**Background**

Children of five and up want a robot they can drive around the room, pose like an action figure and shoot with. We need a radio-controlled toy robot that glides over the floor on wheels in its feet and fires a missile from its right forearm. We are a plastic toy factory with our own moulding shop and a hand assembly line. We make 200,000 a year. Moulds with sideways-moving parts are kept to pieces that can't do without them, and the line has no time for adjusting.

**Goals**

- Drive forward and backward and turn both ways, at 0.1 m/s or more on a hard floor, without tipping at a start.
- Play sounds.
- Arms and legs can be posed and stay put. The feet remain flat on the floor.
- The missile loads with a push of 5 N at most.
- Drive for an hour and a half on one set of cells.
- Cost no more than 7 euros to make, without cells and handset.

**Constraints**

- Obeys our existing 27 MHz handset.
- At most 280 mm high, 185 mm wide and 100 mm deep, with arms hanging and missile loaded. At most 550 g with cells.
- Runs on 4.5 V from dry cells sold everywhere, and draws 3.2 W at most when driving.
- Cells are reached only with a tool, and the fastener can't get lost. A reversed cell gets no current.
- Survives a drop of 850 mm, 110 N pressed on the head, and pulls of 70 N on a hand or foot.
- A child who shoves it along the floor must not break the drive.
- The launcher stores 0.08 J at most. The missile must not fit the small-parts cylinder, in which the longest rod of a missile's thickness that fits is about 59.8 mm.
- Indoor use on floors and carpets.

## Design

## What the brief loads

The pull on a foot is the hardest case. 70 N applied 9 mm above the floor acts 114 mm below a hip at 122.7 mm: 70 × 0.114 = 8 N m. The hand pull loads the shoulder in the same way. By comparison, driving is light. At the 550 g limit, an assumed carpet drag of 0.15 of the weight is only 0.8 N.

## Gliding and turning

| Question | Options | Choice |
|---|---|---|
| Turning | One motor can't turn the robot both ways on the spot. Two can. | One motor per foot |
| Motor's place | In the torso, its shafts would have to cross hip and knee. In the foot, only two leads cross them. | Foot |
| Motor's attitude | Lying, heel to axle, gear train, motor and front wheel need 17 + 62 + 20 = 99 mm before the toe's wall and any gaps, against 100 mm allowed. | Upright, reaching into the shin |
| Reduction | With two spur stages (23.5 : 1) the robot does 0.37 m/s. With three (66 : 1) it does 0.13 m/s. | Three |
| Leg posing | A servo at each hip adds two drives to a 7 euro toy. | By hand, with friction rings |
| Cells | At 0.7 A, three AAA cells last under an hour by estimate, and three AA about two hours. | AA |

An 8-tooth pinion drives a 24-tooth crown gear, then three stages of 10 : 28 follow, all module 0.5. On 4.5 V the motor gives 0.7 mN m at 7,000 rpm. With 65% passed on, each drive wheel gets 0.0007 × 65.9 × 0.65 = 0.030 N m, or 2.5 N at the 24 mm tyre. Speed is 7,000 / 65.9 = 106 rpm, or 0.13 m/s.

The centre of mass is estimated 20 mm ahead of the rear axle and 124 mm up, so the robot rocks back at 20 / 124 = 0.16 g. If the decoder ramps the motors over 0.3 s, even 0.17 m/s asks only 0.06 g. At 0.37 m/s the same ramp would take 0.13 g, which is too close.

A child can press the robot down and shove it, so each drive wheel has a slip clutch that lets go at 0.065 N m both ways. That is twice the running torque, below the 0.116 N m of a stalled motor, and below the 0.17 N m at which the gears are estimated to yield.

## Legs that pose and keep the sole flat

Separate friction joints at hip, knee and ankle would leave it to the child to level each sole. Instead the ankle is fixed, and a link behind the knee makes a parallelogram of thigh, shin and hip. It swings 10 degrees each way between moulded stops.

The link pays for this. Its line runs only 7.25 mm from the knee axis at the worst end of the swing, so a backward pull on the foot presses it with 70 × 74.5 / 7.25 = 720 N. A forward pull stretches it with 70 × 74.5 / 8.65 = 600 N, which is 48 MPa on the 12.4 mm² of its eyes. That is too much for ABS, so link, hip carriers and hip block are glass-filled nylon. The link turns on 3 mm steel pins held on both sides. Both carriers plug into one hip block, whose wings lie in the torso shells.

O-rings hold the pose: some 0.14 N m at a hip, 0.08 at a knee and 0.19 at a shoulder. With all 550 g above the hips, the legs need 5.4 N × 11.7 mm = 0.06 N m at the end of the swing, against 0.44 N m from both legs.

## Shoulder

The arm's disc turns in the floor of a pocket in the armour. Behind it, a 32 mm flange runs in a channel of the armour halves. A 70 N pull across the claw puts about 230 N on that flange's rim (estimate).

## Launcher

A motor-driven launcher would add a third drive, so the child's push compresses a coil spring. The rate is 0.23 N/mm. Force runs from 3.6 N loaded to 0.4 N after the 14 mm stroke, so it stores 2.0 N × 14 mm = 0.028 J. Pushed 1 mm further, to its stop, it takes 3.9 N. A catch, in one piece with the fire button, drops into a neck on the missile. The missile is 61 mm long because of the cylinder, and has a soft tip.

## Cells, board and leads

The cells lie in a box moulded into the back. Each plus contact stands 0.7 mm behind the mouth of a slot that only a cell's pip enters, so a reversed cell closes no circuit. An E-clip keeps the door's screw captive.

A 45 × 32 mm board in the chest carries receiver, decoder, two motor bridges and speaker stage. The aerial is wound on four pegs. Each motor's leads run through hip block, hollow carrier, thigh and knee. The leads of cells and speaker cross the torso's seam, so they have plugs and over 100 mm of free length beyond their clips. Supply and switch have plugs of different series and can't be swapped.

## Pieces at 200,000 a year

| Pieces | Material | Process and what it asks |
|---|---|---|
| Shells of torso, head, armour, arms and legs; door | ABS | Injection moulded. Halves open straight off their seam, with 1 degree of draft and mostly 1.5 mm walls |
| Visor, belt plate, thigh pads, ankle discs | ABS | Moulded, heat-staked by pegs |
| Claw, barrel, gearbox halves, drive wheels | ABS | Moulded; only the barrel needs a slide |
| Hip block, carriers, links | PA6-GF30 | Moulded; slides for sockets and bores, none for the link |
| Gears, clutches, free wheels, plunger, fire button | Acetal | Moulded; they run or flex without lubrication trouble |
| Missile; its tip and the tyres | PP; TPE | Moulded; the tip is moulded on |
| Drive axles | Steel C10C | Cut to length and knurled; the output gear is moulded on |
| Launch, catch and cell springs | Stainless steel 304 | Coiled |
| Battery contacts | Steel DC01 | Stamped, nickel plated |
| Receiver board | FR4 | Etched, placed and soldered |

ABS serves the drop better than brittle polystyrene. For cost, one gearbox, hip carrier, link, thigh pad and ankle disc serve both sides. Motors, switch, speaker, O-rings, dowels, door fastenings and 38 tapping screws are bought.

## Assembly and service

1. Load gears and motor into a gearbox half, close it and press on the wheel.
2. Build the thigh round carrier and link, with the leads threaded. Close the shin round thigh and gearbox.
3. Press both legs into the hip block and fit its two screws.
4. Close the arms round claw and launcher, then the armour round the arms. Close the head.
5. Lay board, switch, head, shoulders and legs into the chest. Plug in the leads, then close the back with five screws.
6. Fit cells, door and missile.

All the shells open again with a screwdriver. Staked, pressed and moulded-on pieces stay together. No step asks for adjusting, as rings and clutches are set by their sizes.

## Check against the brief

| Target | Verdict |
|---|---|
| Size | Met: 250 mm high, under 170 wide and under 90 deep, against 280, 185 and 100 |
| 550 g | Met by estimate: 410 g, at most about 470; to be weighed |
| 0.1 m/s, both turns | Speed met by calculation on fresh cells: 0.13 m/s. For run-down cells it has still to be worked out. Turning to be tested, as the front wheels don't swivel and must slide sideways |
| No tipping | To be tested; legs posed fully forward with arms back about halve the margin. The decoder's program, no part of this design, must ramp the motors over 0.3 s |
| 27 MHz handset, sounds | To be tested |
| 4.5 V, 3.2 W | Voltage met: 3 × 1.5 V. Power to be tested: 0.7 A × 4.5 V = 3.15 W leaves almost no margin |
| 1.5 hours | To be tested |
| Poses hold, soles flat | Flat while both legs are posed alike. Missed with one fully forward and one fully back: their heights differ by 39.5 - 37.7 = 1.8 mm, so the robot leans a little. Question to the buyer before release: is that lean acceptable? A knee straight below the hip would leave at most 39.5 × (1 - cos 10°) = 0.6 mm, but thigh, shin and link would have to be redrawn. Ring friction to be tested |
| Loading 5 N, energy 0.08 J | Energy met: 0.028 J. Push to be tested: 3.9 N from the spring, plus the catch's drag |
| Missile length | Met: 61 mm, where the longest rod that fits is about 59.8 mm |
| Cell access, reversed cell | Met: the door needs a screwdriver, a 4.5 mm clip behind a 2.7 mm hole keeps its screw, and a reversed cell's flat end stops 0.7 mm short of the contact |
| Drop, 110 N press | To be tested |
| 70 N pulls | Hand to be tested. Foot missed by estimate, as the thigh's tongue yields |
| Shoving | To be tested |
| 7 euros | Not costed; served by shared pieces, hand posing and few slides. Pieces and assembly must be priced before release |
| Carpets | To be tested: the soles clear the floor by only 2.2 mm. If pile drags on them, they must be raised, and with them the gearboxes, which clear it by only 2.9 mm |

Weak spots, which stay open until the changes named here are made (the model still lacks them all, the thicker tongue and the board's stall cut-off included):

- Under the foot pull, the rear corner of the thigh's tongue is expected to yield slightly. It must be thickened there before release, until the calculated stress stays below the yield of ABS, which may take room from the link. The armour reaches about 40 MPa under the claw pull, near the limit of ABS, and needs a thicker wall or ribs there too. First samples need both pull tests.
- Friction and moulding scatter may spread the clutch from 0.04 to 0.12 N m. A stiff one can let the motor stall and overheat in a child's hands. The board must be changed before release, so that it cuts a stalled motor's current in time to keep the foot from getting hot.
- Motor and speaker plugs are alike. The speaker must get a plug and socket of another series. Until then the line must plug both motors in first, as a motor's socket would overload the speaker.
- The drive has no seals against dust and hair. Felt washers must be added where the axles leave the gearboxes, in recesses, as the wheels stand only 0.4 mm off.

design.py (build123d, millimetres) builds the pieces and their assembly, and ends with product, the parts list, where each made piece names the folder of its shop programs. Its other words: bodies: what moves as one, the first standing still; joins: how the copies of a body hold; joints: a tree, each at 0 in the pose drawn; after: joints that move first; holds_by: the pair that keeps a setting, or hand, or load; flexible: thin and springy; stops: copies that meet at the end of a range; loops: pins that close a linkage; couples: gears, screws, belts and cables; followers: pushed along until they touch; rolls: how it runs on the floor; springs: their two ends; cables: drawn only; order: each copy with the way it comes from, and how far; show: about six seconds of the product at work; comes_out: pulls right out; along: threaded on before the wire is fixed; yearly: how many are made in a year; spec: the ratings, loads, sizes and flows of such a product; drives: what moves each axis; tools: tool points with their payload. Part 1 of 4:

FILE: design.py
"""A radio-controlled toy robot that glides on a geared wheel in each foot and fires a missile from its right forearm.

Shells are drawn lying on their seam: u and v run along the seam's plane, and w rises from it, the way the mould opens.
For body, head and arms u is x and v is z; for the legs u is y and v is z. Limbs are drawn as the left one and mirrored.
"""

import math
from bisect import bisect
from functools import cache
from itertools import accumulate

from build123d import *


# ---- Mouldings in general
WALL = 1.5
LIP_H, LIP_T, LIP_PLAY = 0.9, 0.75, 0.06  # the stepped seams: a tongue on one half lies in a rebate of the other
LEAD_IN = 0.35  # chamfer on spigots and on the mouths of holes
DRAFT = 1  # degrees
SHUT_DRAFT = 3  # notches, where steel shuts on steel
PIN_DRAFT, LAND = 0.5, 1.5  # bosses and cored holes, and the straight end of a pin's seat
PLAY = 0.15  # a side, between mouldings that nest
RELIEF, RELIEF_SLOPE = 0.65, 42  # depth of the styling panels, and the lean of their edges
SKIRT = 3  # solids start this far past the seam, and are trimmed to it
CLEAR = 45  # a w that lies above every shell

# ---- Screw bosses, for tapping screws 2.6 x 8
SCREW_D, SCREW_L, SCREW_HEAD_D, SCREW_HEAD_H = 2.6, 8, 4.9, 2.1
PILOT_D, POST_D = 2.1, 5.2
SCREW_HOLE_D, WELL_D, WELL_BOSS_D, WELL_FLOOR = 2.9, 5.2, 7.4, 1.6
SPIGOT = 1.4  # a post's tip nests this deep in the boss that faces it
GRIP = 0.06  # by which a pressed contact is larger than its seat
PEG_D, SOCKET_L, PEG_HEAD_D, PEG_HEAD_H = 3, 2.8, 4.4, 0.8  # pegs of the trim pieces, heat-staked inside the shell

# ---- Friction rings: O-rings of 70 Shore, which hold each joint where it is set and take up its play
RING_CORD, RING_RADIAL, RING_AXIAL, RING_GROOVE = 2, 1.7, 1.6, 2.4  # squeezed 15% in a bore or 20% between faces
SHOULDER_RING_D, HIP_RING_D, KNEE_RING_D = 20, 12, 9  # some 0.19 N m at a shoulder, 0.14 at a hip and 0.08 at a knee

# ---- Torso: chest, waist, belt and pelvis in a front and a back shell
DECK = 207  # the top of the chest, under the head
CHEST = [(11.5, 161), (20, 162.5), (27.5, 174), (28.5, 180.5), (31.5, 183), (37, 185.5), (34.5, DECK)]
CHEST_BALL = (185, 33, 62)  # height, depth and radius of its bulge
CHEST_BROW = [(DECK + 3, 10), (DECK - 0.5, 21.5), (DECK - 5, 34)]  # the slope above the chest plate
CHEST_STEPS = [[(10.3, 199.3), (13.8, 202.5), (13.8, 206)], [(8.5, 192.7), (11.3, 195.3), (11.3, 198.3)]]
CHEST_PANEL = [(12, 158), (40, 158), (40, 183.5), (23.5, 183), (12, 172)]
WAIST, WAIST_FULL = [(147, 26, 20), (158, 29.5, 22), (172, 33, 23), (184, 33.5, 23)], 2.8
WAIST_RIB, WAIST_RIB_DEPTH = (-5.5, 5.5, 149, 164), 23.5
RIB_CAGE, RIB_CAGE_DEPTH = [(29, 171.5), (36.5, 175), (36.5, 189.4)], 18
RIVET, RIVET_D = (33, 179.5), 4
COLLAR = [(0, [(20, 204), (23, 216), (31.5, 213.5), (34, 204)]), (9, [(20.3, 204), (23.2, 214.5), (31, 212.5), (33.7, 204)]), (20, [(21, 204), (21.5, 207), (31, 207), (32, 204)])]
COLLAR_RECESS = [(24.6, 208.6), (30, 208.6), (29.8, 211), (24.9, 212)]
COLLAR_CORE = [(0, (23.5, 30, 200, 209)), (15, (24, 29.5, 200.5, 207.5))]
BELT_BALL = (141, 30.5, 45)
BELT_PLATE_WALL = 2
BELT_TIERS = [  # each with its depth under the belt plate's face
    ([(0, 123.5), (5.5, 125.5), (9.5, 130.5), (16.5, 141), (33.5, 148.5), (34, 150.5), (30.5, 157.5), (20.5, 155.5), (15, 152), (0, 151.5)], 2.05),
    ([(14, 134), (29.5, 143), (29.5, 150)], 3.3),
    ([(16, 131), (27.5, 139), (27.5, 146)], 4.5),
]
BELT_PLATE = [(0, 121.3, 7), (9, 128), (17, 141), (27.5, 146), (30.5, 150.5), (28, 157), (20.5, 156), (18, 159.5), (15.5, 159), (15, 153), (8, 152), (5.5, 155)]
BELT_SHIELD = [(0, 127), (7, 132.5), (14.5, 144), (12.3, 146.8), (7, 142.7), (0, 141.3)]
BELT_BUCKLE = [(0, 144.5), (5, 145.3), (8.8, 148), (5.5, 151.2), (0, 149.2)]
BELT_SLOT, BELT_SLOT_WIDTH = ((17.5, 147.8), (26, 151.5)), 2.6
BELT_PEGS = [(-12, 147.8), (12, 147.8), (0, 136)]
PELVIS_HALF, PELVIS_DEPTH = 16.8, 21.5
PELVIS = [(0, [(7, 109.5), (PELVIS_HALF, 114), (PELVIS_HALF, 136), (7, 136)]), (15, [(7.3, 109.8), (PELVIS_HALF - 0.3, 115), (PELVIS_HALF - 0.3, 135.7), (7.3, 135.7)]), (PELVIS_DEPTH, [(7.8, 113), (16, 117.5), (16, 135), (7.8, 135)])]
CROTCH, CROTCH_BALL = [(0, 107.5, 20), (8, 109.8), (8, 135)], (124, 20.5, 27)
CROTCH_CORE = (-11, 11, 113, 134)
HIP = (0, 122.7)  # y, z
HIP_GAP = 1.9  # between pelvis and thigh
HIP_RIB = (9.4, 10.6, 108, 131)  # cradles the hip block, and carries the shelves that hold its wings
NECK_KEY = (14, 4)
SHOULDER_KEY, SHOULDER_KEY_DEPTH = (178.5, 203), 7.5  # it runs from rib cage to deck, the stiff corners of the chest
SHOULDER_KEY_FACE = [(34.65, 176.8), (34.65, 188), (32.7, 204.7)]  # of its flange, which follows the inside of the wall
CROTCH_SCREW = (0, 112.7)
TORSO_SCREWS = [*(((s * u, v), meet) for u, v, meet in ((19, 200.5, 12), (21, 149, 8)) for s in (1, -1)), (CROTCH_SCREW, -SPIGOT)]

# ---- Battery box for three AA cells (IEC LR6, 14.5 x 50.5), in the back
BACK_DEPTH = 19
PACK = [(9, 152.6), (10.5, 158), (26.5, 158), (30.3, 162), (32.3, 173), (36, 182), (33.8, DECK - 0.4)]
PACK_SIDE = [(150, -8), (150, 22.5), (175, 30, 20), (199, 30, 15), (212, 26), (212, -8)]
DOOR_WALL, DOOR_EDGE = 2, -30.7  # at its rim: over the cells it is a usual wall
DOOR_TAB, DOOR_TAB_L, DOOR_TAB_T = (179, 196), 1.6, 0.9
DOOR_SWING = 5  # degrees about its tab, until the screw is clear of the insert
DOOR_RIBS = (-12, 12)  # hold the cells down and centre the door on the bay
DOOR_SCREW, DOOR_SCREW_D, DOOR_SCREW_L, DOOR_SINK_D = (31.8, 183), 2.5, 6, 5.3  # M2.5 x 6, with the head of ISO 7046
DOOR_SCREW_WAIST, DOOR_SCREW_THREAD, DOOR_HOLE_D = 1.9, 2.6, 2.7  # captive: a clip rides on its waist behind the door
DOOR_CLIP_D, DOOR_CLIP_T, DOOR_CLIP_GAP, DOOR_CLIP_ROOM = 4.5, 0.5, 1.64, 0.7  # DIN 6799 1.9
INSERT_D, INSERT_L = 3.5, 4  # the heat-set insert's body, and the hole that it asks for: its knurls stand proud of that and melt in
CELL_D, CELL_L, CELL_PITCH, CELL_W = 14.3, 50.3, 14.5, 15.5
CELLS = [(-1, 1), (0, -1), (1, 1)]  # place in cell pitches, and the side of the plus pole
BAY_V, BAY_FLOOR = 182.5, 8.3
BAY_HALF, PLUS_SLOT, MINUS_SLOT = 26, 6, 7.4  # only a plus pip reaches the contact, 0.7 behind the bay's end, so a reversed cell gets no current
SCOOP = [(12.5, 6.5, 160), (19.6, 7.5, 154.1), (30, 7.7, 153.9)]  # room for a finger beside the lowest cell: w, half width, lower edge
CONTACT_U, CONTACT_SLOT, CONTACT_WIDTH, CONTACT_T = 28, 1, 11, 0.3
CONTACT_SEATS = [(1, -1, 1), (-1, -0.5, 2), (1, 0.5, 2), (-1, 1, 1)]  # side, place in cell pitches, cells served

# ---- Switch, board and speaker
SWITCH_AT, SWITCH_LEAN, SWITCH_W = (26.3, 167), -14, 5.5  # the middle of its top face
SWITCH_L, SWITCH_B, SWITCH_H, SWITCH_TRAVEL = 12.7, 6.9, 8, 4
SWITCH_LEVER, SWITCH_PIN_PITCH, SWITCH_RECESS = (4, 3, 4), 4.7, 9
SWITCH_FINGER = (-4.6, -3.4, -3, 3)  # holds the switch in its cradle
BOARD, BOARD_T, BOARD_V, BOARD_W = (45, 32), 1.2, 181, 16
BOARD_PLUGS = {"Supply": (-10.1, 12.7), "Switch": (-19, 12.7), "Left motor": (-12.5, -12.3), "Right motor": (-5.5, -12.3), "Speaker": (3.5, -12.3), "Aerial": (20.3, 13.8)}  # pin 1 of each
PLUG_PITCH = {"Supply": 2, "Switch": 2.5, "Left motor": 1.25, "Right motor": 1.25, "Speaker": 1.25, "Aerial": 0}  # JST PH, JST EH and Molex PicoBlade
PLUG_TURN = {"Supply": 270}  # degrees: its pins lie across the board's upper edge, the others' along it
BOARD_HOLES, BOARD_NOTCH = [(-18.5, 0), (18.5, 5.5)], (6, 14)  # the notch clears the switch, and lets it in one way only
LEAD_D, LEAD_CLIPS, CLIP_H = 0.9, [(14, 178), (-9, 165)], 4  # forks on the battery box, for the leads of cells and speaker
AERIAL_PEGS, AERIAL_PEG_D, AERIAL_W = (-12, 12, 167, 194), 2.4, 19  # the aerial is wound on four pegs in the chest
SPEAKER_V, SPEAKER_W = 139.5, 15
GRILLE_D, GRILLE_PITCH = 1.8, 4

# ---- Head
HEAD, HEAD_FULL = [(DECK + 0.3, 17.6, 22.5), (212, 19.2, 22), (215, 19.4, 21), (222, 19.5, 20.6), (230, 19.3, 19.3), (234, 18.8, 17), (237.3, 16.8, 13), (239.2, 10, 7.5), (240, 3.5, 2.5)], 2.9
HEAD_BACK = 0.97  # depth of the back of the head against the face
EAR, EAR_DEPTH = [(15, 213), (19.5, 214), (22.2, 217), (22.5, 228.5), (21, 230.3), (15, 231)], 7
VISOR = [(0, 214, 20), (14.5, 216, 4), (15.4, 234.2, 1.2), (12.3, 234.2), (5.3, 230.8)]
VISOR_SEAT, VISOR_FLOOR, VISOR_LEGS = 1.5, 9.5, [(22, DECK - 5), (22, 226), (13.5, 226), (13.5, 245)]
VISOR_FRAME, BROW_PANEL = 1.2, [(4.4, 232.7), (8, 236.3)]
VISOR_PEGS = [(-7, 222), (7, 222)]
CHIN_VENTS = [(3.2, 211.6), (1.8, 209.6)]  # half length, height
CHIN_PANEL = [(6.5, 205), (16, 205), (16, 212.7), (11, 211.8)]
HEAD_SCREWS = [((0, 226), 3)]

# ---- Shoulder armour
SHOULDER, SHOULDER_DIP = (53.3, 193.7), 15  # the arm's axis, where it leaves the armour's pocket
ARMOUR_TOP = [(68, 225), (65.5, 233.5), (67.2, 237.3), (65.5, 243), (61.5, 252), (49.5, 252), (41, 241.5), (39.8, 231), (37.4, 186), (37.2, 174.3), (41, 174.3)]
ARMOUR_CHEEK = [(49.2, 176), (52, 183.5), (59.5, 202, 60)]
ARMOUR_SIDE, ARMOUR_CROWN = [(170, 15.5), (183, 19.8), (197, 24.3), (213, 26.3), (225, 25.5), (236, 22.3), (244, 16), (248.3, 8), (250.2, -6)], (50, 55)
ARMOUR_WALL = 1.6
POCKET_TOP, POCKET_RIM, POCKET_MOUTH = 221.5, 2.4, [(76, 172), (76, 228.7)]
ARMOUR_CHANNEL = [(46.8, 193), (49.3, 197.5), (53.3, 226.3), (70, 231.5), (70, 234.7), (52.5, 234.7), (47.5, 228), (44.7, 197.5)]
ARMOUR_STEP = [(46, 193.7), (52.7, 180.7), (54.2, 181.5), (47.5, 194.5)]
ARMOUR_EDGE = [(34, 170), (38.7, 170), (38.9, 186), (41.2, 231), (42.4, 241), (36, 243)]
ARMOUR_VENTS = [((51.8, 197.3), (53.3, 194.3)), ((49.9, 194.5), (51.4, 191.5))]
ARMOUR_BLOCK, ARMOUR_BLOCK_DEPTH = [(43, 186), (43, 234.5), (31.5, 222.5), (32, 213.5), (34.8, DECK), (37.2, 186)], 17
ARMOUR_KEY_WALL, ARMOUR_HEEL, ARMOUR_HEEL_DEPTH = 2.2, (36.55, 38.6, 174.4, 181), 12  # the heel bears on the chest when the arm is pulled
ARMOUR_SCREWS = [((54, 237), 8), ((46, 212), 12)]
# The arm's disc turns in the pocket's floor, and a flange behind it runs in a channel: 70 N across the claw is 230 N at its rim
SHOULDER_FLANGE_D, SHOULDER_FLANGE, SHOULDER_RIB = 32, (-4, -1.85), (-5.9, -4.25)  # along the axis, from the pocket's floor

# ---- Arms. Forearm sizes run from the middle of the cuff's end.
SHOULDER_DISC_D, SHOULDER_DISC_H = 28.5, 5.5
UPPER_ARM_D, UPPER_ARM_BEND, UPPER_ARM_CENTRE = 19, 29, (33, 172)
UPPER_ARM_FLUTE = (28.2, 2, 6, 28)  # bend, width, start and sweep
WRIST, FOREARM_SPLAY = (65.7, 121.7), 3
ELBOW, ELBOW_FULL = [(43, -11.8, 11.5, 11.6), (47, -11.6, 10.8, 11.2), (52.5, -11.4, 8.8, 10.2)], 2.2
ELBOW_SLOT = ((-8, 49), (-1, 49))
FOREARM = [(5.3, 12.4, 13.4), (8.5, 13.8, 15.8), (16, 14, 16.6), (33, 14, 15.8), (46, 12.9, 13.2)]
FOREARM_FACETS = [(1, 0), (0.97, 0.42), (0.6, 0.86), (0, 1)]
FOREARM_PAD, FOREARM_PAD_H = [(19, 42), (11, 42), (4.5, 35.3), (4.5, 22), (13, 12.8), (19, 12.8)], 1.5
LAUNCHER_PAD = [(-19, 41), (-12.5, 41), (-4.8, 31.5), (-4.8, 22), (-13, 12.8), (-19, 12.8)]
LAUNCHER_PANEL = [(11.5, 48), (-20, 48), (-20, 44), (-13, 42.5), (-3.7, 32.5)]
CLAW_ARM_PANELS = [[(11.5, 48), (-20, 48), (-20, 15), (-1, 28.5), (-0.5, 37)], [(-20, 41.5), (-5.5, 41.5), (-5.5, 32), (-20, 23)], [(6.3, 23), (6.3, 16.3), (13, 9.8), (20, 9.8), (20, 15), (13.5, 15)]]
FOREARM_ARROW = [(7.5, 27), (7.5, 30.6), (10.7, 28.8)]
CUFF_D, CUFF_H, CUFF_BEAD_D = 23.8, 5.5, 2.6
CUFF_SLOT_START, CUFF_SLOT_WIDTH, CUFF_SLOT_DEPTH = 4, 2.4, 0.45
WING, WING_T = [(8.7, 0.5), (9.4, -18.7, 0.8), (16.7, -13.6), (20.7, 2), (23.6, 19.5), (24, 29), (14, 38.5), (8.7, 38.5)], 1.8
WING_PANEL = [(26, 20), (18.5, 18.5), (15.4, -1.5), (19.5, -8), (26, -8)]
HOSE_CENTRE, HOSE_BEND, HOSE_D, HOSE_RINGS = (-10.6, 22.2), 12.2, 5.6, 7
HOSE_CORE_D, HOSE_STEP, HOSE_GAP = 4.3, 27, 3.4  # between its rings; degrees
ARM_SCREWS = [(9.7, 11.5), (-9.7, 11.5)]  # and one in the upper arm
UPPER_ARM_SCREW = (59.5, 186.5)

# ---- Claw
CLAW_FINGERS = [(-5, 0.3), (5.5, 0.3), (5.7, -9), (4, -14.2), (0.6, -19.2), (-2.5, -19.4), (-4.3, -21.2), (-12.4, -21, 1.2), (-12.4, -17.6, 1.2), (-2.9, -15.8), (-0.7, -12.5), (-1.2, -8.8), (-3.4, -6.6), (-6.2, -4)]
CLAW_THUMB = [(-2.5, -6), (-6.3, -9.4), (-5.9, -15.8, 1.2), (-8.6, -15.8, 1.2), (-10.2, -12.9), (-10.2, -7.1), (-5, -2.5)]
CLAW_DEPTH, THUMB_DEPTH = 6.5, 3.5
CLAW_KNUCKLE, CLAW_RIVET, CLAW_RIVET_D = (-1.5, 6.5, -8.6, -8), (-2.2, -17.7), 1.2
THUMB_HOLLOWS = [[(-6.2, -5.3), (-5.1, -6.5), (-6.8, -8.1), (-8.2, -7.1)], [(-9.1, -9.2), (-7.4, -9.8), (-7.2, -14.4), (-8, -14.4), (-9.1, -12.5)]]
CLAW_HOLLOWS = [[(-3, 0), (3, 0), (3, 2), (-3, 2)], [(-3.5, -1.5), (4, -1.5), (4, -7.5), (0.5, -7.5), (-3.5, -4.3)], [(0.6, -9), (4, -9), (2.6, -13.6), (0.3, -16.9), (-1.1, -16), (0.8, -13)]]  # in its back
CLAW_KEY = (9, 4.5)

# ---- Launcher, along the right forearm
MISSILE_OUT, MISSILE_HEAD_D, MISSILE_HEAD_L, MISSILE_D, MISSILE_RIB = 17, 8, 9.5, 4.6, 1.3
MISSILE_RIBS_END, MISSILE_NECK, MISSILE_NECK_D, MISSILE_L = 42, (45.3, 48.5), 2.8, 51.5  # from the head; 61 in all, too long for the small-parts cylinder even aslant
MUZZLE = [(8, -4.5), (7.2, -5), (7.1, -7)]  # radius, place
MUZZLE_STUD_D, MUZZLE_STUD_R, MUZZLE_STUD_L, MUZZLE_STUDS = 2.2, 5.6, 1.5, 6
BARREL_D, BARREL_END, BARREL_BORE, CHAMBER_D, CHAMBER_FLOOR = 10.4, 56, MISSILE_D + 0.5, 7.4, 33.5
BARREL_FLANGE_D, BARREL_FLANGE = 19, (WALL + 0.4, WALL + 1.9)
BARREL_RIBS = (BARREL_FLANGE[1] + 0.3, 38)
BARREL_FIN, BARREL_FIN_T = 8, 1.2  # keys it to the arm
STROKE, PLUNGER_D, PLUNGER_FLANGE_D, PLUNGER_FLANGE_T = 14, 3.6, 7, 1.5
LAUNCH_SPRING = dict(wire=0.45, outer=6, coils=9, free=23)  # 0.23 N/mm: 4 N to load, 0.03 J, some 6 m/s
PLUNGER_FLAT = 3  # on its flange, for the gate's vestige
OVERTRAVEL = 1  # past the catch, until the plunger bottoms and spares the spring
BUTTON_V, BUTTON, BUTTON_TIP, BUTTON_TRAVEL = 17.5, (5, 4), 20, 2
CATCH_WIDTH, CATCH_T, CATCH_BITE, CATCH_FRONT, CATCH_BACK = 7.4, 2.4, 0.8, 9.8, -6
CATCH_V, CATCH_BRIDGE_T = 30.1, 2  # a bridge joins the button to the catch, which lies at the missile's neck
CATCH_SPRING, CATCH_SPRING_SEAT = dict(wire=0.35, outer=4, coils=5, free=10), 13.5

# ---- Thighs. Rows: z, front and back y, depth of the outer and of the inner half.
THIGH_X, KNEE = 29, (-5, 83.5)
THIGH = [(83, -29.5, 7.5, 17.8, 19.8), (90, -28.7, 8, 17.5, 19.8), (97, -26, 9, 16.5, 19.8), (105, -22, 11.5, 14.5, 19.6), (115, -17, 13.5, 11.5, 19), (123, -13, 13.1, 9.2, 17.5), (128.6, -10.2, 10.2, 7.4, 14.5), (132, -6, 6, 5.3, 9.5), (133.5, -2, 2, 2.3, 3.5)]
THIGH_FULL = 3
THIGH_HEM = [(-34, 93), (-23, 88), (-12, 85.8), (3, 88), (18, 92.5), (18, 140), (-34, 140)]
THIGH_FLANK = [(145, THIGH_X - PELVIS_HALF - HIP_GAP), (108.7, THIGH_X - PELVIS_HALF - HIP_GAP), (105.6, 17.5), (99, 23), (99, 30), (145, 30)]
TONGUE_HALF, TONGUE_FRONT, TONGUE_R = 12, 14.5, 5.7
KNEE_PIN_D, KNEE_CHEEK_D, KNEE_HALF = 8.8, 18, 20.3
KNEE_RIB = [(78, 5.3), (90.5, 5.3), (104.5, 22), (78, 22)]  # v and w of two ribs that tie the inner peg, which takes most of the link's load, into the thigh's wall
KNEE_RIB_PITCH, KNEE_RIB_T = 7.4, 1
THIGH_SCREWS = [((-17, 96), 3), ((-11, 110.5), -2)]
PAD_TOP, PAD_LEAN, PAD_SLOPE, PAD_SEAT = (0, 129.5), 14, 16.5, 6.8
PAD, PAD_H = [(-7, 0, 3), (-10, -34, 9), (10, -34, 9), (7, 0, 3)], 5.3
PAD_PEGS = [(0, -17), (0, -28)]
LEG_SWING = 10
LINK_WAY, LEAD_WAY = (KNEE[0] + 2, 18, 74, 104), (KNEE[0] - 5, KNEE[0] - 1, 74, 81)  # openings for the link and the motor's leads

CRANK = (7.5, -5)  # from hip and knee to the link's pins
LINK_W, LINK_T, LINK_B, LINK_EYE_D, LINK_PLAY = -2.5, 4, 4.6, 6.2, 0.1  # its middle lies inboard of the thigh's seam
LINK_PIN_D, CRANK_PIN_L, KNEE_LINK_PIN_L = 3, 10, 24  # steel dowels, held on both sides of the link
LINK_BOSS_D, LINK_STRUTS, STRUT_T = 5.8, [(8, 81), (13.5, 71.5), (2.5, 69)], 1.5  # in the shin, and the far ends of the ribs that brace it
STOP, STOP_H = (7.9, 11.2, 6.5), 4.1  # the blocks that end the swing: from and to along the crank, width, and height over the thigh's flank
HIP_BUSH_L, JOURNAL_D, CRANK_DISC_D, HIP_HUB_D, HIP_PIN_D, HIP_PIN_L = 2.7, HIP_RING_D - 0.2, 14.8, 11, 9, 3
NECK_AF, NECK_END, CARRIER_BORE, LEAD_SLOT = 10.2, 3, 5.4, 4.4  # the carrier's hexagon; bore and slot pass the motor's plug
HIP_BLOCK_D, HIP_BLOCK_HALF, HIP_WINDOW = 15.6, PELVIS_HALF + HIP_GAP - RING_AXIAL, 3
HIP_WING, HIP_WING_REACH, HIP_WING_T = (8.6, 14.8), 13, 2.6
HIP_SCREW, HIP_SCREW_L, HIP_SCREW_SEAT, HIP_THREAD = (6.2, -5.7), 14, 5.2, -3.6  # its shank lies in a groove round the carrier's neck

# ---- Shins and feet, each half in one moulding
FOOT_X, SOLE, SOLE_CAMBER = 35.5, 2.2, 120  # the sole is curved across, to this radius
SOLE_LINE = [(-60, 7.5), (-31, SOLE, 40), (33, SOLE), (46, 5.5), (46, 60), (-60, 60)]
SEAM_BEND = (38, 74)  # between these heights the seam moves in from the foot's middle to the knee's
SHIN = [(24, -13, 28, 18.5, 18.5), (36, -16.5, 32, 21.5, 22), (47, -17.5, 30, 22, 24.3), (56, -19.3, 27.7, 19, 24), (65, -22.3, 24, 13.8, 23.6), (75, -27.5, 16, 11.8, 24.3)]
SHIN_FULL = 2.7
SHIN_COLLAR, COLLAR_FULL = [(73, -28, 17.8, 19.3), (75, -28.4, 16.5, 19.5), (79, -25.3, 12, 16.5)], 3.1
COLLAR_ENDS, COLLAR_THROAT = (0.64, 0.64), 0.6  # the collar's floor and roof are a usual wall thick, and the shin's room runs on up through the floor
CHEEK_ROOT, CHEEK_ROOT_W = (KNEE[0] - 5, KNEE[0] + CRANK[0], 72, 80), 15.8  # here the shin's wall runs straight up into the knee's cheek
KNEE_GUARD, GUARD_FACE, GUARD_HALF = [(-1, 74), (-1, 82), (7, 82.6), (7.5, 84), (10.5, 84.3), (13.5, 78), (13.5, 74)], 7, 14
GUARD_CORE, GUARD_CORE_DEPTH = [(9, 74.3), (11.8, 74.3), (11.8, 78), (10, 81.7), (9, 81.7)], 12
FOOT = [(1.5, -47.5, 36, 22.6), (6, -49.5, 38.5, 25.9), (11, -50, 39, 26.8), (15, -49.7, 38.5, 26.6), (21, -48, 37, 25.7), (28, -44.3, 35.5, 23.6), (33, -39, 34.5, 20.7), (37, -32, 32.5, 16.5), (40.3, -24, 28, 10), (42, -14, 20, 4)]
FOOT_FULL, INSTEP_STEP = 2.9, 0.6
FOOT_WALL = 1.8  # at the band round the foot; the instep's is a step less
FOOT_BAND = [(-55, -2), (-55, 42), (-41, 38), (-29, 22.5, 4), (-22, 20.5, 3), (-16, 13.5, 2), (17.5, 12.5, 2), (22.5, 16, 2), (45, 19), (45, -2)]
TOE_CHAMFER = (-13.7, 36, 14.7, 0.42)  # axis and radius of the cone under the toe, its top and its slope
INSTEP_BLOCK, INSTEP_BLOCK_HALF = [(-24.5, 34), (-24, 43), (-21.5, 45.5), (-10, 46), (-10, 34)], 8.7
ANKLE, ANKLE_D, ANKLE_SEAT, ANKLE_FACE, ANKLE_HUB_D = (5.5, 32), 28.6, 23.5, 27.3, 13.6
ANKLE_TURN, KNEE_TURN, GROOVE = -12, -35, 0.9  # the lean and width of the lines across ankle disc and knee
ANKLE_PEGS = 8.5
LEG_SCREWS = [((-42, 16), 2), ((-18, 69.5), -7.8), ((27, 34), 1)]  # from the inner side
CALF_SCREW = ((16, 68), 5.2)  # from the outer side
DRIVE_AXLE, FREE_AXLE = (22, 12), (-27, 10)
AXLE_BOSS_WALL, AXLE_RIB_T = 1.3, 1.2
TYRE_D, WHEEL_RIM_D, WHEEL_W = 24, 20, (3.2, 11.7)
FREE_WHEEL_D, FREE_WHEEL_B, FREE_AXLE_L = 20, 15, 24
FREE_WINDOW, DRIVE_WINDOW, GEARBOX_WINDOW = (-9.4, 9.4, -3, 9), (-10.9, 10.9, -3, 6.5), (-9.8, 8, -3, 6.5)  # in the sole, about their axles
GEARBOX_W, GEARBOX_PEGS = -6.3, [(-5, 12), (2, 55), (15, 37)]

# ---- Gearbox: 130 motor, 8 : 24 crown stage and three stages of 10 : 28, module 0.5, 66 : 1 in all
MODULE, MOTOR_TEETH, CROWN_TEETH, PINION_TEETH, WHEEL_TEETH = 0.5, 8, 24, 10, 28
SHIFT, BACKLASH, GEAR_B, OUTPUT_B, PINION_B = 0.3, 0.14, 2.2, 2.8, 3.2
GEAR_LEVELS, GEAR_PLAY, BORE_PLAY = (0, 2.8, 5.3), 0.15, 0.1  # the middles of the three spur wheels; play at each end, and in the bores
GEAR_CENTRES = MODULE * (PINION_TEETH + WHEEL_TEETH) / 2
TRAIN_TURNS = (165, 180, 98)  # the way from each shaft to the next, from the axle back to the crown
GEAR_PIN_D, GEAR_PIN_L, GEAR_HUB_D, GEAR_END = 2, 16, 4, 6.5
BOX_HALF, BOX_WALL = 8.8, 1.05
BOX = [(31.1, 2.9, 9), (31.1, 20, 5), (22, 31), (21, 56, 4), (13, 64.5), (-9.6, 64.5, 2.5), (-9.6, 33), (-14.7, 26, 4), (-14.7, 12, 4), (-4, 5.2, 4), (13, 5.2), (16, 2.9, 3)]
BOX_SCREWS = [((17.5, 27.5), -SPIGOT), ((-11.1, 19), -SPIGOT), ((17.4, 53), -SPIGOT)]
MOTOR_D, MOTOR_FLATS, MOTOR_L, MOTOR_CAP, MOTOR_TABS = 20.1, 15.1, 25, 5, 3
MOTOR_BOSS_D, MOTOR_BOSS_H, MOTOR_SHAFT_D, MOTOR_SHAFT_L = 6.1, 1.6, 2, 9
MOTOR_TAB_PITCH = 0.66 * MOTOR_D
MOTOR_VENT = (-7.5, 7.5, 2.5, 14.5, 2)  # a window to each flat of the can, from the motor's face
MOTOR_OVER_CROWN, MOTOR_PINION_L, MOTOR_PINION_CAP = 13.5, 4.5, 0.9
CROWN_RING, CROWN_BACK, CROWN_HUB_D = (5.5, 6.7), 4, 6.3
CROWN_TIP = -1.72  # from the motor's axis, with the crown thrust against its boss: a contact ratio of 1.2
OUTPUT_HUB_D, OUTPUT_HUB_L = 3.7, OUTPUT_B / 2 + 0.1
AXLE_D, AXLE_BACK, AXLE_GRIP = 2, BOX_HALF + 0.1, 0.03  # its back end stands out, to be backed while the clutch is pressed on

# ---- Slip clutch in each drive wheel: two pairs of opposed acetal arms in 24 teeth let go at 0.065 N m either way, which is 25 MPa in the output gear's teeth
CLUTCH_TEETH, CLUTCH_TOOTH = 24, (8.1, 8.7)  # radii of the teeth's tips and roots
CLUTCH_ARM, CLUTCH_SWEEP, CLUTCH_W = (6.75, 7.7), 4.5 * 360 / CLUTCH_TEETH, (4.9, 8.3)  # inner and outer radius, degrees from spoke to nose, and place across the wheel
CLUTCH_NOSE, CLUTCH_NOSE_HALF = (8.05, 8.47), 6  # radii of its foot and top, and degrees to each side
CLUTCH_SPOKE, CLUTCH_FILLET = 2.6, 0.8
CLUTCH_HUB_D, CLUTCH_SEAT, CLUTCH_STUB_D, CLUTCH_STUB_L = 4.6, 7.3, 3.2, 3.5  # the axle bottoms in the hub; the stub lies clear in a boss until a knock bends the axle
CLUTCH_TORQUE = 0.065

# ---- Battery contacts: a dimple meets each plus pole, and centres a spring at each minus pole
CONTACT_L, DIMPLE_D, DIMPLE_H = 14, 3.4, 1
CELL_SPRING = dict(wire=0.5, outer=6.5, coils=3, free=8)  # 0.84 N/mm: 2.3 to 3.5 N on cells of 49.2 to 50.5 mm, and no set even when solid
TAG_B, TAG_L, TAG_HOLE_D, BARB = 3, 6, 1.2, 0.25

# ---- Loudspeaker
SPEAKER_D = 28  # outside diameter
SPEAKER_H = 5  # depth over all
SPEAKER_RIM = 2  # width of the gasket on the rim
SPEAKER_RIM_H = 0.6  # gasket thickness
SPEAKER_TRAY = 2.6  # basket depth, rim to floor
SPEAKER_FLOOR = 22  # diameter of the basket's floor
SPEAKER_CUP = 13.5  # magnet cup diameter
SPEAKER_VENT = 2.2  # vents in the floor


# ======== Shapes that the mouldings are built from


def tan(degrees):
    return math.tan(math.radians(degrees))


def polar(centre, radius, degrees):
    return centre[0] + radius * math.cos(math.radians(degrees)), centre[1] + radius * math.sin(math.radians(degrees))


def flipped(outline):
    return [(-u, *rest) for u, *rest in reversed(outline)]


def both(half):
    """A whole outline from its half at u >= 0."""
    return [*half, *(p for p in flipped(half) if p[0])]


def shifted(outline, du, dv=0):
    return [(u + du, v + dv, *rest) for u, v, *rest in outline]


def rect(u0, u1, v0, v1, r=0):
    return [(u0, v0, r), (u1, v0, r), (u1, v1, r), (u0, v1, r)]


def slot(a, b, width):
    """A strip with round ends between two centres."""
    turn = math.degrees(math.atan2(b[1] - a[1], b[0] - a[0]))
    return [(*polar(p, width / math.sqrt(2), turn + k), 0.42 * width) for p, k in ((a, 135), (a, 225), (b, -45), (b, 45))]


def corners(outline):
    """Each corner (u, v[, radius]) with the directions in which the outline reaches and leaves it."""
    points = [Vector(p[0], p[1]) for p in outline]
    for k, p in enumerate(points):
        yield p, (p - points[k - 1]).normalized(), (points[(k + 1) % len(points)] - p).normalized(), outline[k][2] if len(outline[k]) > 2 else 0


def inset(outline, d):
    """The outline with every side moved in by d."""
    hand = math.copysign(1, sum(a[0] * b[1] - a[1] * b[0] for a, b in zip(outline, outline[1:] + outline[:1])))
    moved = []
    for p, a, b, r in corners(outline):
        q = p + Vector(-a.Y - b.Y, a.X + b.X) * (hand * d / (1 + a.dot(b)))
        moved.append((q.X, q.Y, r and max(r - d * math.copysign(1, hand * a.cross(b).Z), 0.2)))
    return moved


def contour(outline, w=0):
    bends, up = [], Vector(0, 0, w)
    for p, a, b, r in corners(outline):
        half = math.radians(a.get_angle(b)) / 2
        bends.append([p - a * r * math.tan(half), p + (b - a).normalized() * r * (1 / math.cos(half) - 1), p + b * r * math.tan(half)] if r else [p])
    edges = []
    for bend, following in zip(bends, bends[1:] + bends[:1]):
        if len(bend) > 1:
            edges.append(Edge.make_three_point_arc(*(p + up for p in bend)))
        edges.append(Edge.make_line(bend[-1] + up, following[0] + up))
    return Wire(edges)


def tiers(*levels):
    """A faceted solid through (w, outline) levels."""
    return Solid.make_loft([contour(outline, w) for w, outline in levels], ruled=True)


def prism(outline, top=CLEAR, bevel=0, at=0, base=-SKIRT, draft=DRAFT):
    """A drafted extrusion that has its true outline at w = at."""
    levels = [(w, inset(outline, (w - at) * tan(draft))) for w in (base, top - bevel)]
    return tiers(*levels, (top, inset(levels[1][1], bevel))) if bevel else tiers(*levels)


def pit(outline, floor, top=CLEAR, draft=DRAFT):
    """A recess or a rib that widens upward from its outline at the floor."""
    return prism(outline, top, at=floor, base=floor, draft=-draft)


def rod(at, d, start, end, draft=PIN_DRAFT):
    """A round pin of diameter d at w = start, which narrows by draft toward w = end."""
    plane, length = Plane((*at, start), x_dir=(0.6, 0.8, 0), z_dir=(0, 0, end - start)), abs(end - start)
    return Solid.make_cone(d / 2, d / 2 - length * tan(draft), length, plane) if draft else Solid.make_cylinder(d / 2, length, plane)


def spun(profile, at=(0, 0)):
    """A profile of (radius, w) revolved about an upright axis."""
    return Pos(*at) * Solid.revolve(Face(Plane.XZ * contour(profile)), 360, Axis.Z)


def lying(profile):
    """A profile of (u, radius) revolved about the u axis, in the seam's plane."""
    return Solid.revolve(Face(Rot(X=-90) * contour(profile)), 360, Axis.X)


def across(profile, reach=60):
    """A profile of (v, w) run along u."""
    return Solid.extrude(Face(Plane.YZ.offset(-reach) * contour(profile)), (2 * reach, 0, 0))


def along(profile, reach=300):
    """A profile of (u, w) run along v."""
    return Solid.extrude(Face(Plane.XZ.offset(reach) * contour(profile)), (0, 2 * reach, 0))


def shut_off(u0, u1, high=12):
    """Limits a core that passes through a wall, with ends that lean where they shut on the cavity."""
    lean = tan(SHUT_DRAFT + 0.5)
    return along([(u0 - high * lean, -high), (u1 + high * lean, -high), (u1 - high * lean, high), (u0 + high * lean, high)])


def ball(v, apex, radius, grow=0):
    return Solid.make_sphere(radius + grow, Plane((0, v, apex - radius), x_dir=(0, 0, -1), z_dir=(0, 1, 0)))


def crown(profile, u, radius, grow=0):
    """A curve of (v, w) swung about a far axis along v, so that it is crowned across u."""
    points = [Vector(0, v, w + radius) for v, w in profile]
    curve = Edge.make_spline(points)
    points = [curve.position_at(k / 12) + Vector(1, 0, 0).cross(curve.tangent_at(k / 12)) * grow for k in range(13)]
    rim = [points[-1], Vector(0, points[-1].Y, radius / 2), Vector(0, points[0].Y, radius / 2), points[0]]
    face = Face(Wire([Edge.make_spline(points), *(Edge.make_line(a, b) for a, b in zip(rim, rim[1:]))]))
    return Pos(u, 0, -radius) * Solid.revolve(Rot(Y=-40) * face, 80, Axis.Y)


def draped(outline, skin, lean=RELIEF_SLOPE, reach=1.6):
    """A prism whose sides cross a curved skin on the outline and lean there: outward for a recess, inward (a negative lean) for a pad."""
    points = []
    for a, b in zip(outline, outline[1:] + outline[:1]):
        parts = math.ceil(math.dist(a[:2], b[:2]) / 7)
        points += [(a[0] + (b[0] - a[0]) * k / parts, a[1] + (b[1] - a[1]) * k / parts) for k in range(parts)]
    heights = [max([0] + [hit.Z for hit, _ in skin.find_intersection_points(Axis((*p, 0), (0, 0, 1)))]) for p in points]
    spread, more = reach * tan(lean), math.copysign(tan(DRAFT), lean)
    rings = [(spread + 5 * more, [-SKIRT - 2] * len(points)), (spread, [h - reach for h in heights]), (-spread, [h + reach for h in heights]), (-spread - CLEAR * more, [CLEAR] * len(points))]
    return Solid.make_loft([Wire.make_polygon([(u, v, w) for (u, v, _), w in zip(inset(points, d), ws)]) for d, ws in rings], ruled=True)


def recess(outline, skin, floor, reach=1.6):
    """A styling panel, sunk from the skin down to the floor."""
    return draped(outline, skin, reach=reach) - floor


def softened(solid, radius):
    """A block with the edges of its crowned face rounded."""
    face = max((f for f in solid.faces() if f.geom_type in (GeomType.SPHERE, GeomType.REVOLUTION)), key=lambda f: f.area)
    return solid.fillet(radius, [edge for edge in face.edges() if edge.center().Z > 4])


def even(rows, count):
    """Rows at even steps, on curves that pass through the given ones and never overshoot them."""
    steps = [math.hypot(b[0] - a[0], max(abs(q - p) for p, q in zip(a[1:4], b[1:4]))) for a, b in zip(rows, rows[1:])]
    rates = [[(q - p) / h for p, q in zip(a, b)] for a, b, h in zip(rows, rows[1:], steps)]
    slopes = [rates[0], *([2 * p * q / (p + q) if p * q > 0 else 0 for p, q in zip(a, b)] for a, b in zip(rates, rates[1:])), rates[-1]]
    out = []
    for i in range(count):
        s, k = i * sum(steps) / (count - 1), 0
        while k < len(steps) - 1 and s > steps[k]:
            s, k = s - steps[k], k + 1
        t, h = s / steps[k], steps[k]
        out.append([(1 + 2 * t) * (1 - t) ** 2 * a + t * (1 - t) ** 2 * h * p + t * t * (3 - 2 * t) * b + t * t * (t - 1) * h * q for a, b, p, q in zip(rows[k], rows[k + 1], slopes[k], slopes[k + 1])])
    return out


def arch(v, u0, u1, base, top, shape, lean, rake):
    """A half section at v. shape is its fullness (2 an ellipse, 4 nearly square) or the corners of its facets; its sides lean in, and rake tilts it."""
    middle, half, high = (u0 + u1) / 2, (u1 - u0) / 2, top - base
    spot = lambda s, t: Vector(middle + half * s, v + rake * high * t, base + high * t)
    if isinstance(shape, list):
        return Wire.make_polygon([spot(s, t) for s, t in both(shape)])
    lean = min(lean * high / half, 0.5)
    turns = [k * math.pi / 200 for k in range(201)]
    rise = [abs(math.sin(a)) ** (2 / shape) if 0 < k < 200 else 0 for k, a in enumerate(turns)]
    fine = [spot((1 - lean * t) * math.copysign(abs(math.cos(a)) ** (2 / shape), math.cos(a)), t) for a, t in zip(turns, rise)]
    run = [0, *accumulate((b - a).length for a, b in zip(fine, fine[1:]))]
    steps = [(bisect(run, s := run[-1] * k / 12) - 1, s) for k in range(1, 12)]
    points = [fine[0], *(fine[i] + (fine[i + 1] - fine[i]) * ((s - run[i]) / (run[i + 1] - run[i])) for i, s in steps), fine[-1]]
    ways = [Vector(-lean * half, way * rake * high, way * high).normalized() * (run[-1] / 12) for way in (1, -1)]
    return Wire([Edge.make_spline(points, ways, parameters=list(range(13)), scale=False), Edge.make_line(fine[-1], fine[0])])


def hull(rows, shape, wall=0, ends=(1, 1), seam=lambda v: 0, past=0.5, count=16):
    """A smooth half body through rows (v, u0, u1, w), or what lies a wall inside it. ends: how many walls each end is drawn in."""
    dense, moved = even(rows, count), []
    for k, (v, u0, u1, w) in enumerate(dense):
        a, b = dense[max(k - 1, 0)], dense[min(k + 1, count - 1)]
        slopes = [way * (b[i] - a[i]) / (b[0] - a[0]) for i, way in ((1, 1), (2, -1), (3, -1))]
        drop = sum(s / math.hypot(1, s) for s in slopes) / 3
        d0, d1, dw = (wall * (math.hypot(1, s) - s * drop) for s in slopes)
        moved.append((v - wall * drop, u0 + d0, u1 - d1, w - dw, min(math.hypot(1, max(map(abs, slopes[:2]))), 4)))
    for end, way in zip(ends, (1, -1)):
        moved = moved[::way]
        limit = rows[min(way, 0)][0] + way * wall * end
        while way * (limit - moved[1][0]) > 0:
            moved.pop(0)
        if way * (limit - moved[0][0]) > 1e-6:
            t = (limit - moved[0][0]) / (moved[1][0] - moved[0][0])
            moved[0] = tuple(p + t * (q - p) for p, q in zip(*moved[:2]))
        moved = moved[::way]
    moved = even(moved, count)
    past += 0.2 * abs(wall)
    return Solid.make_loft([arch(v, u0, u1, seam(v) - past, w, shape, tan(1.5 * DRAFT) * steep, tan(DRAFT) * (1 - 2 * k / (count - 1))) for k, (v, u0, u1, w, steep) in enumerate(moved)])


def centred(rows):
    return [(v, -half, half, w) for v, half, w in rows]


def beyond():
    """All that lies past a flat seam."""
    return Solid.make_box(400, 400, CLEAR, Plane((-200, -100, -CLEAR)))


def join(*solids):
    add(solids, clean=False)


def cut(*solids):
    add(solids, mode=Mode.SUBTRACT, clean=False)


def keep(solid):
    add(solid, mode=Mode.INTERSECT, clean=False)


def bore(at, d, mouth, floor, draft=PIN_DRAFT):
    """A cored hole of diameter d at its mouth, with a lead-in."""
    r = d / 2
    return spun([(0, mouth - 1), (r + LEAD_IN, mouth - 1), (r + LEAD_IN, mouth), (r, mouth + LEAD_IN), (r - (floor - mouth) * tan(draft), floor), (0, floor)], at)

def pin_seat(at, d, mouth, floor):
    """A cored hole that narrows to a straight land of diameter d, which locates a pin's end."""
    land = max(floor - LAND, mouth + LEAD_IN + 0.1)
    r = d / 2 + (land - mouth) * tan(1.2 * PIN_DRAFT)
    return spun([(0, mouth - 1), (r + LEAD_IN, mouth - 1), (r + LEAD_IN, mouth), (r, mouth + LEAD_IN), (d / 2, land), (d / 2, floor), (0, floor)], at)


def post(at, meet=-SPIGOT, hole=PILOT_D, d=POST_D):
    """A boss that hangs from the wall down to w = meet, cored for a screw, peg or pin."""
    r, nose = d / 2, LEAD_IN if hole == PILOT_D else 0.1
    return spun([(0, meet), (r - nose, meet), (r, meet + nose), (r + (CLEAR - meet) * tan(PIN_DRAFT), CLEAR), (0, CLEAR)], at).cut(bore(at, hole + 0.02, meet, CLEAR + 1))


def nest(at, meet=-SPIGOT):
    return bore(at, POST_D + PLAY + 0.1, 0.1 - meet - SPIGOT, -meet, 2 * DRAFT)


def well_boss(at, meet=-SPIGOT):
    """The boss that receives a post's tip, and on whose floor the screw's head bears."""
    face = -meet
    return rod(at, WELL_BOSS_D, face - SPIGOT + 0.1, CLEAR, -PIN_DRAFT).cut(nest(at, meet), rod(at, SCREW_HOLE_D, face - 1, face + WELL_FLOOR + 0.3, 0))


def well(at, meet=-SPIGOT):
    return rod(at, WELL_D, WELL_FLOOR - meet, CLEAR, -PIN_DRAFT)


def stock(at, reach):
    """Material past the seam, for a boss that stands proud of it."""
    return rod(at, WELL_BOSS_D + 1, -0.2, -abs(reach) - SPIGOT - 1, 0)


def peg(at, face, staked):
    """A peg for a socket whose mouth lies at w = face: with its head, or as moulded, with the length that the head takes."""
    r, end = PEG_D / 2 - 0.08, face - SOCKET_L - 0.02
    tip = end - PEG_HEAD_H * (PEG_HEAD_D / 2 / r) ** 2 - 0.05
    point = [(0, end - PEG_HEAD_H), (PEG_HEAD_D / 2, end - PEG_HEAD_H), (PEG_HEAD_D / 2, end)] if staked else [(0, tip), (r - 0.35, tip), (r - 0.02, tip + 0.35)]
    return spun([*point, (r, end), (r + 0.12, face + 8), (0, face + 8)], at)


def socket_inside(at, face, place=Location()):
    """For the inside of a shell: a boss under the face, and the hole through it for a peg."""
    cut(place * rod(at, PEG_D + 2.4, face - SOCKET_L, CLEAR, -PIN_DRAFT))
    join(place * rod(at, PEG_D, face - SOCKET_L - 1, face + 1.5, 0))


def screwed_outside(screws, posts):
    """For the outside of a half: stock for proud bosses, and the wells if it takes the screws' heads."""
    join(*(stock(at, meet) for at, meet in screws if (meet < 0) == posts))
    if not posts:
        cut(*(well(*screw) for screw in screws))


def screwed_inside(screws, posts):
    if not posts:
        join(*(nest(*screw) for screw in screws if screw[1] == -SPIGOT))
    cut(*((post if posts else well_boss)(*screw) for screw in screws))


# A lip follows a run: points on the outer edge of a seam, in the order that has the shell's room on their left.


def flank(rows, side, low, high):
    """The run up a hull's +u side (1), or down its other side (-1)."""
    return [(row[2 if side > 0 else 1], row[0]) for row in even(rows, 30) if low <= row[0] <= high][::side]


def trimmed(run, start, end):
    """A run along straight edges, less a length at each end."""
    move = lambda a, b, by: tuple(p + (q - p) * by / math.dist(a[:2], b[:2]) for p, q in zip(a[:2], b[:2]))
    return [move(run[0], run[1], start), *run[1:-1], move(run[-1], run[-2], end)]


def strip(run, section, seam):
    """A section of (depth into the wall, w) drawn along a run."""
    points = [Vector(*p[:2]) for p in run]
    ways = [(b - a).normalized() for a, b in zip(points, points[1:])]
    inward = [Vector(-a.Y - b.Y, a.X + b.X) / (1 + a.dot(b)) for a, b in zip(ways[:1] + ways, ways + ways[-1:])]
    return Solid.make_loft([Wire.make_polygon([p + n * depth + Vector(0, 0, seam(p.Y) + w) for depth, w, *_ in section]) for p, n in zip(points, inward)], ruled=True)


def lip_outside(runs, tongue, wall=WALL, seam=lambda v: 0):
    """For the outside of a half: stock past the seam, if it has the tongue."""
    if tongue:
        join(*(strip(trimmed(run, -0.2, -0.2), rect(wall - LIP_T - 0.2, wall + 0.3, -LIP_H - 0.5, -0.15), seam) for run in runs))


def lip_inside(runs, tongue, wall=WALL, seam=lambda v: 0):
    """The tongue, which tapers to lead in, or the rebate for it."""
    step = wall - LIP_T
    if tongue:
        cut(*(strip(run, [(step + LIP_PLAY, 0.15), (step + LIP_PLAY + 0.15, -LIP_H), (wall - 0.07, -LIP_H), (wall - 0.03, 0.15)], seam) for run in runs))
    else:
        join(*(strip(trimmed(run, -0.4, -0.4), [(step - 0.02, -0.4), (step + 0.08, LIP_H + 0.1), (wall + 0.9, LIP_H + 0.1), (wall + 1, -0.4)], seam) for run in runs))


def shell(form):
    """A moulding: its outer form, less the room inside it and all that lies past its seam."""
    outside, inside = form
    with BuildPart() as piece:
        join(outside)
        cut(inside)
    return piece.part


# A key is a hollow rectangular neck with a flange, which the two halves of the next shell trap. It points along -v from the face v = 0.


def key(width, depth):
    under = -WALL - 2 * PLAY - 0.3
    return prism(rect(-width / 2, width / 2, under - 1, 2), depth).fuse(prism(rect(-width / 2 - 2, width / 2 + 2, under - WALL, under), depth + 2.5, base=-SKIRT - 0.5))


def key_bore(width, depth):
    return prism(rect(WALL - width / 2, width / 2 - WALL, -7, 5), depth - WALL)


def key_notch(width, depth):
    return prism(rect(-width / 2 - PLAY, width / 2 + PLAY, -5, 1), depth + PLAY, at=depth - 1, draft=SHUT_DRAFT)


# ======== Torso


def pair(outline):
    return outline, flipped(outline)


def faceted(levels, wall=0):
    """A block through (w, outline) levels that starts past the seam, or the room inside it."""
    (_, foot), *rest = [(w - wall * (k == len(levels) - 1), inset(outline, wall)) for k, (w, outline) in enumerate(levels)]
    return tiers((-SKIRT, inset(foot, -SKIRT * tan(DRAFT))), *rest)


def switch_place():
    return Pos(*SWITCH_AT) * Rot(Z=SWITCH_LEAN)


def chest_plate(wall=0):
    brow = across(inset([(140, -20), (DECK + 3, -20), *CHEST_BROW, (DECK - 5, 50), (140, 50)], wall))
    return prism(inset(both(CHEST), wall)) & ball(*CHEST_BALL, -wall) & brow


def torso_blocks(front, wall=0):
    """The bodies that the two torso shells share, or the rooms in them."""
    yield hull(centred(WAIST), WAIST_FULL, wall, ends=(0, 0), count=8)
    yield prism(inset(both(RIB_CAGE), wall), RIB_CAGE_DEPTH - wall, bevel=0.8)
    yield chest_plate(wall + RELIEF / 2 * bool(wall)) if front else prism(inset(both(CHEST), wall), BACK_DEPTH - wall, bevel=1.5)
    for outline, under in BELT_TIERS:
        yield prism(inset(both(outline), wall)) & ball(*BELT_BALL, -under - wall)
    yield prism(inset(both(CROTCH), wall) if not wall else rect(*CROTCH_CORE)) & ball(*CROTCH_BALL, -wall)
    for side in (list, flipped):
        yield faceted([(w, side(outline)) for w, outline in PELVIS], wall)


def pack(under=0, wall=0):
    return prism(inset(both(PACK), wall)) & across(inset(PACK_SIDE, under + wall))


def contact_seat(side, place, cells):
    """The middle of a contact's slot along v, and half its width."""
    return BAY_V + place * CELL_PITCH, (CONTACT_WIDTH + (cells - 1) * CELL_PITCH) / 2


def bay_outline(wall=0):
    """The room for the cells, or the outside of its wall."""
    high, half = 1.5 * CELL_PITCH + 0.25, CONTACT_U + 0.8
    if wall:
        return inset(both([(half - 2, BAY_V - high), (half, BAY_V - high + 2), (half, BAY_V + high)]), -wall)
    return rect(-BAY_HALF, BAY_HALF, BAY_V - high, BAY_V + high)


def contact_slot(side, place, cells):
    """A slot that pinches a contact between the bay's end wall and a pad behind each dimple, and opens to each cell."""
    v, half = contact_seat(side, place, cells)
    lip = CONTACT_U - CONTACT_T + GRIP
    front, back = [(lip, v - half)], [(lip + CONTACT_SLOT, v - half)]
    for k, plus in CELLS:
        if abs(k - place) < 1:
            axis, gap = BAY_V + k * CELL_PITCH, (PLUS_SLOT if plus == side else MINUS_SLOT) / 2
            front += [(lip, axis - gap), (BAY_HALF - 1, axis - gap), (BAY_HALF - 1, axis + gap), (lip, axis + gap)]
            back += [(lip + CONTACT_SLOT, axis - gap + 1.2), (CONTACT_U, axis - gap + 1.2), (CONTACT_U, axis + gap - 1.2), (lip + CONTACT_SLOT, axis + gap - 1.2)]
    outline = [*front, (lip, v + half), (lip + CONTACT_SLOT, v + half), *reversed(back)]
    return pit([(side * u, v) for u, v in outline], BAY_FLOOR, 30, PIN_DRAFT)


def scoop(wall=0):
    return tiers(*((w - wall * share, rect(-half - wall, half + wall, low - wall * (1.3 - share), BAY_V - CELL_PITCH - 6)) for (w, half, low), share in zip(SCOOP, (0.9, 0.3, 0.3))))


def hip_seats():
    """The ribs that cradle the hip block and the shelves above and below its wings, clear of the speaker."""
    shelves = rect(HIP_RIB[0] + 0.2, PELVIS_HALF - 0.8, HIP[1] - HIP_WING_T / 2 - WALL, HIP[1] + HIP_WING_T / 2 + WALL)
    speaker = rod((0, SPEAKER_V), SPEAKER_D + 0.4, CLEAR + 1, -1, -PIN_DRAFT / 2)
    for side in (list, flipped):
        yield pit(side(rect(*HIP_RIB)), 0.1, draft=PIN_DRAFT) - speaker
        yield pit(side(shelves), 4, draft=PIN_DRAFT)


def torso_lips():
    """Along pelvis, belt and deck on both sides, and down the waist on the side without the switch."""
    half = [trimmed(PELVIS[0][1][:2], 4.8, 2.2), trimmed(BELT_TIERS[2][0][:2], 2.5, 1), trimmed(BELT_TIERS[0][0][5:7], 1, 1.8),
            [(COLLAR[0][1][0][0], DECK), (NECK_KEY[0] / 2 + 2, DECK)]]
    return [*half, *map(flipped, half), flank(centred(WAIST), -1, 159, 172)]


def torso_openings():
    """Notches for the neck, the armour's keys, and the hip block's sleeve and wings."""
    yield Pos(0, DECK) * key_notch(*NECK_KEY)
    for side in (1, -1):
        yield prism(rect(side * 31.5, side * 39, SHOULDER_KEY[0] - PLAY, SHOULDER_KEY[1] + PLAY), SHOULDER_KEY_DEPTH + PLAY, at=SHOULDER_KEY_DEPTH - 1, draft=SHUT_DRAFT)
        yield Pos(0, HIP[1]) * lying(rect(side * (HIP_RIB[0] - 1.5), side * (PELVIS_HALF + 2), 0, HIP_BLOCK_D / 2 + 0.08)) & shut_off(-PELVIS_HALF - 1, PELVIS_HALF + 1)
        wing = rect(side * (HIP_RIB[0] - 1.2), side * (HIP_WING[1] + PLAY), HIP[1] - HIP_WING_T / 2 - 0.02, HIP[1] + HIP_WING_T / 2 + 0.02)
        yield prism(wing, CLEAR, at=HIP_WING_REACH, draft=PIN_DRAFT) & faceted([(w, (list if side > 0 else flipped)(outline)) for w, outline in PELVIS], WALL + 0.1)


def torso_room(front):
    join(beyond(), *torso_blocks(front, WALL))
    join(prism(inset(both(CROTCH), WALL)) & ball(*CROTCH_BALL, -WALL - 0.1))
    for side in (list, flipped):
        join(prism(inset(side([(u, v - 4 * (v < DECK)) for u, v in COLLAR[1][1]]), WALL), COLLAR[1][0]))
        join(faceted([(w, side(rect(*bounds))) for w, bounds in COLLAR_CORE]))
    cut(*hip_seats())


@cache
def chest_form():
    with BuildPart() as outside:
        join(softened(chest_plate(), 0.8))
        panels = [both(step) for step in CHEST_STEPS] + list(pair(CHEST_PANEL))
        cut(*(recess(panel, ball(*CHEST_BALL), ball(*CHEST_BALL, -RELIEF), 1) for panel in panels))
        join(*(block for k, block in enumerate(torso_blocks(True)) if k != 2))
        join(prism(rect(*WAIST_RIB), WAIST_RIB_DEPTH, bevel=0.8))
        for side in (list, flipped):
            collar = faceted([(w, side(outline)) for w, outline in COLLAR])
            join(collar - (pit(side(COLLAR_RECESS), 9) - Pos(0, 0, -2 * RELIEF) * collar))
        for u in (RIVET[0], -RIVET[0]):
            cut(rod((u, RIVET[1]), RIVET_D, RIB_CAGE_DEPTH - RELIEF, RIB_CAGE_DEPTH + 1, -20) - rod((u, RIVET[1]), RIVET_D - 1.4, RIB_CAGE_DEPTH - 1, RIB_CAGE_DEPTH, 10))
        cut(switch_place() * pit(rect(WALL, SWITCH_RECESS, -SWITCH_L / 2, SWITCH_L / 2), WALL, RIB_CAGE_DEPTH))
        screwed_outside(TORSO_SCREWS, posts=True)
        lip_outside(torso_lips(), True)
    with BuildPart() as inside:
        torso_room(True)
        # The switch's cradle, which also walls its recess
        cradle = rect(-SWITCH_H - 1.3, SWITCH_RECESS, -SWITCH_L / 2 - 1.5, SWITCH_L / 2 + 1.5)
        cut(switch_place() * pit(cradle, 0.1))
        join(switch_place() * prism(rect(-SWITCH_H - 0.1, 0.1, -SWITCH_L / 2 - PLAY, SWITCH_L / 2 + PLAY), SWITCH_W + SWITCH_B / 2 + 0.05, at=SWITCH_W + SWITCH_B / 2, draft=PIN_DRAFT))
        behind = switch_place() * prism(rect(-SWITCH_H - 3, -1.3, -SWITCH_L / 2 + 0.8, SWITCH_L / 2 - 0.8))
        join(behind & hull(centred(WAIST), WAIST_FULL, WALL + 0.1, ends=(0, 0), count=8), behind & chest_plate(WALL + RELIEF))
        slot_half = (SWITCH_LEVER[0] + SWITCH_TRAVEL + 1) / 2
        join(switch_place() * prism(rect(-1, SWITCH_LEVER[2] + 0.3, -slot_half, slot_half), SWITCH_W + SWITCH_LEVER[1] / 2 + 0.5, at=SWITCH_W, draft=SHUT_DRAFT))
        screwed_inside(TORSO_SCREWS, posts=True)
        cut(pit(shifted(rect(-1.8, 1.8, -4, -1.7), *CROTCH_SCREW), 0.1, draft=PIN_DRAFT))
        cut(*(post((u, BOARD_V + v), BOARD_W) for u, v in BOARD_HOLES))
        for at in BELT_PEGS:
            socket_inside(at, belt_face(at) - BELT_TIERS[0][1])
        cut(*(rod(at[:2], AERIAL_PEG_D, AERIAL_W - 1.2, CLEAR, -PIN_DRAFT) for at in rect(*AERIAL_PEGS)))
        join(*torso_openings())
        lip_inside(torso_lips(), True)
    return outside.part, inside.part


def belt_face(at):
    v, apex, radius = BELT_BALL
    return apex - radius + math.sqrt(radius**2 - at[0] ** 2 - (at[1] - v) ** 2)
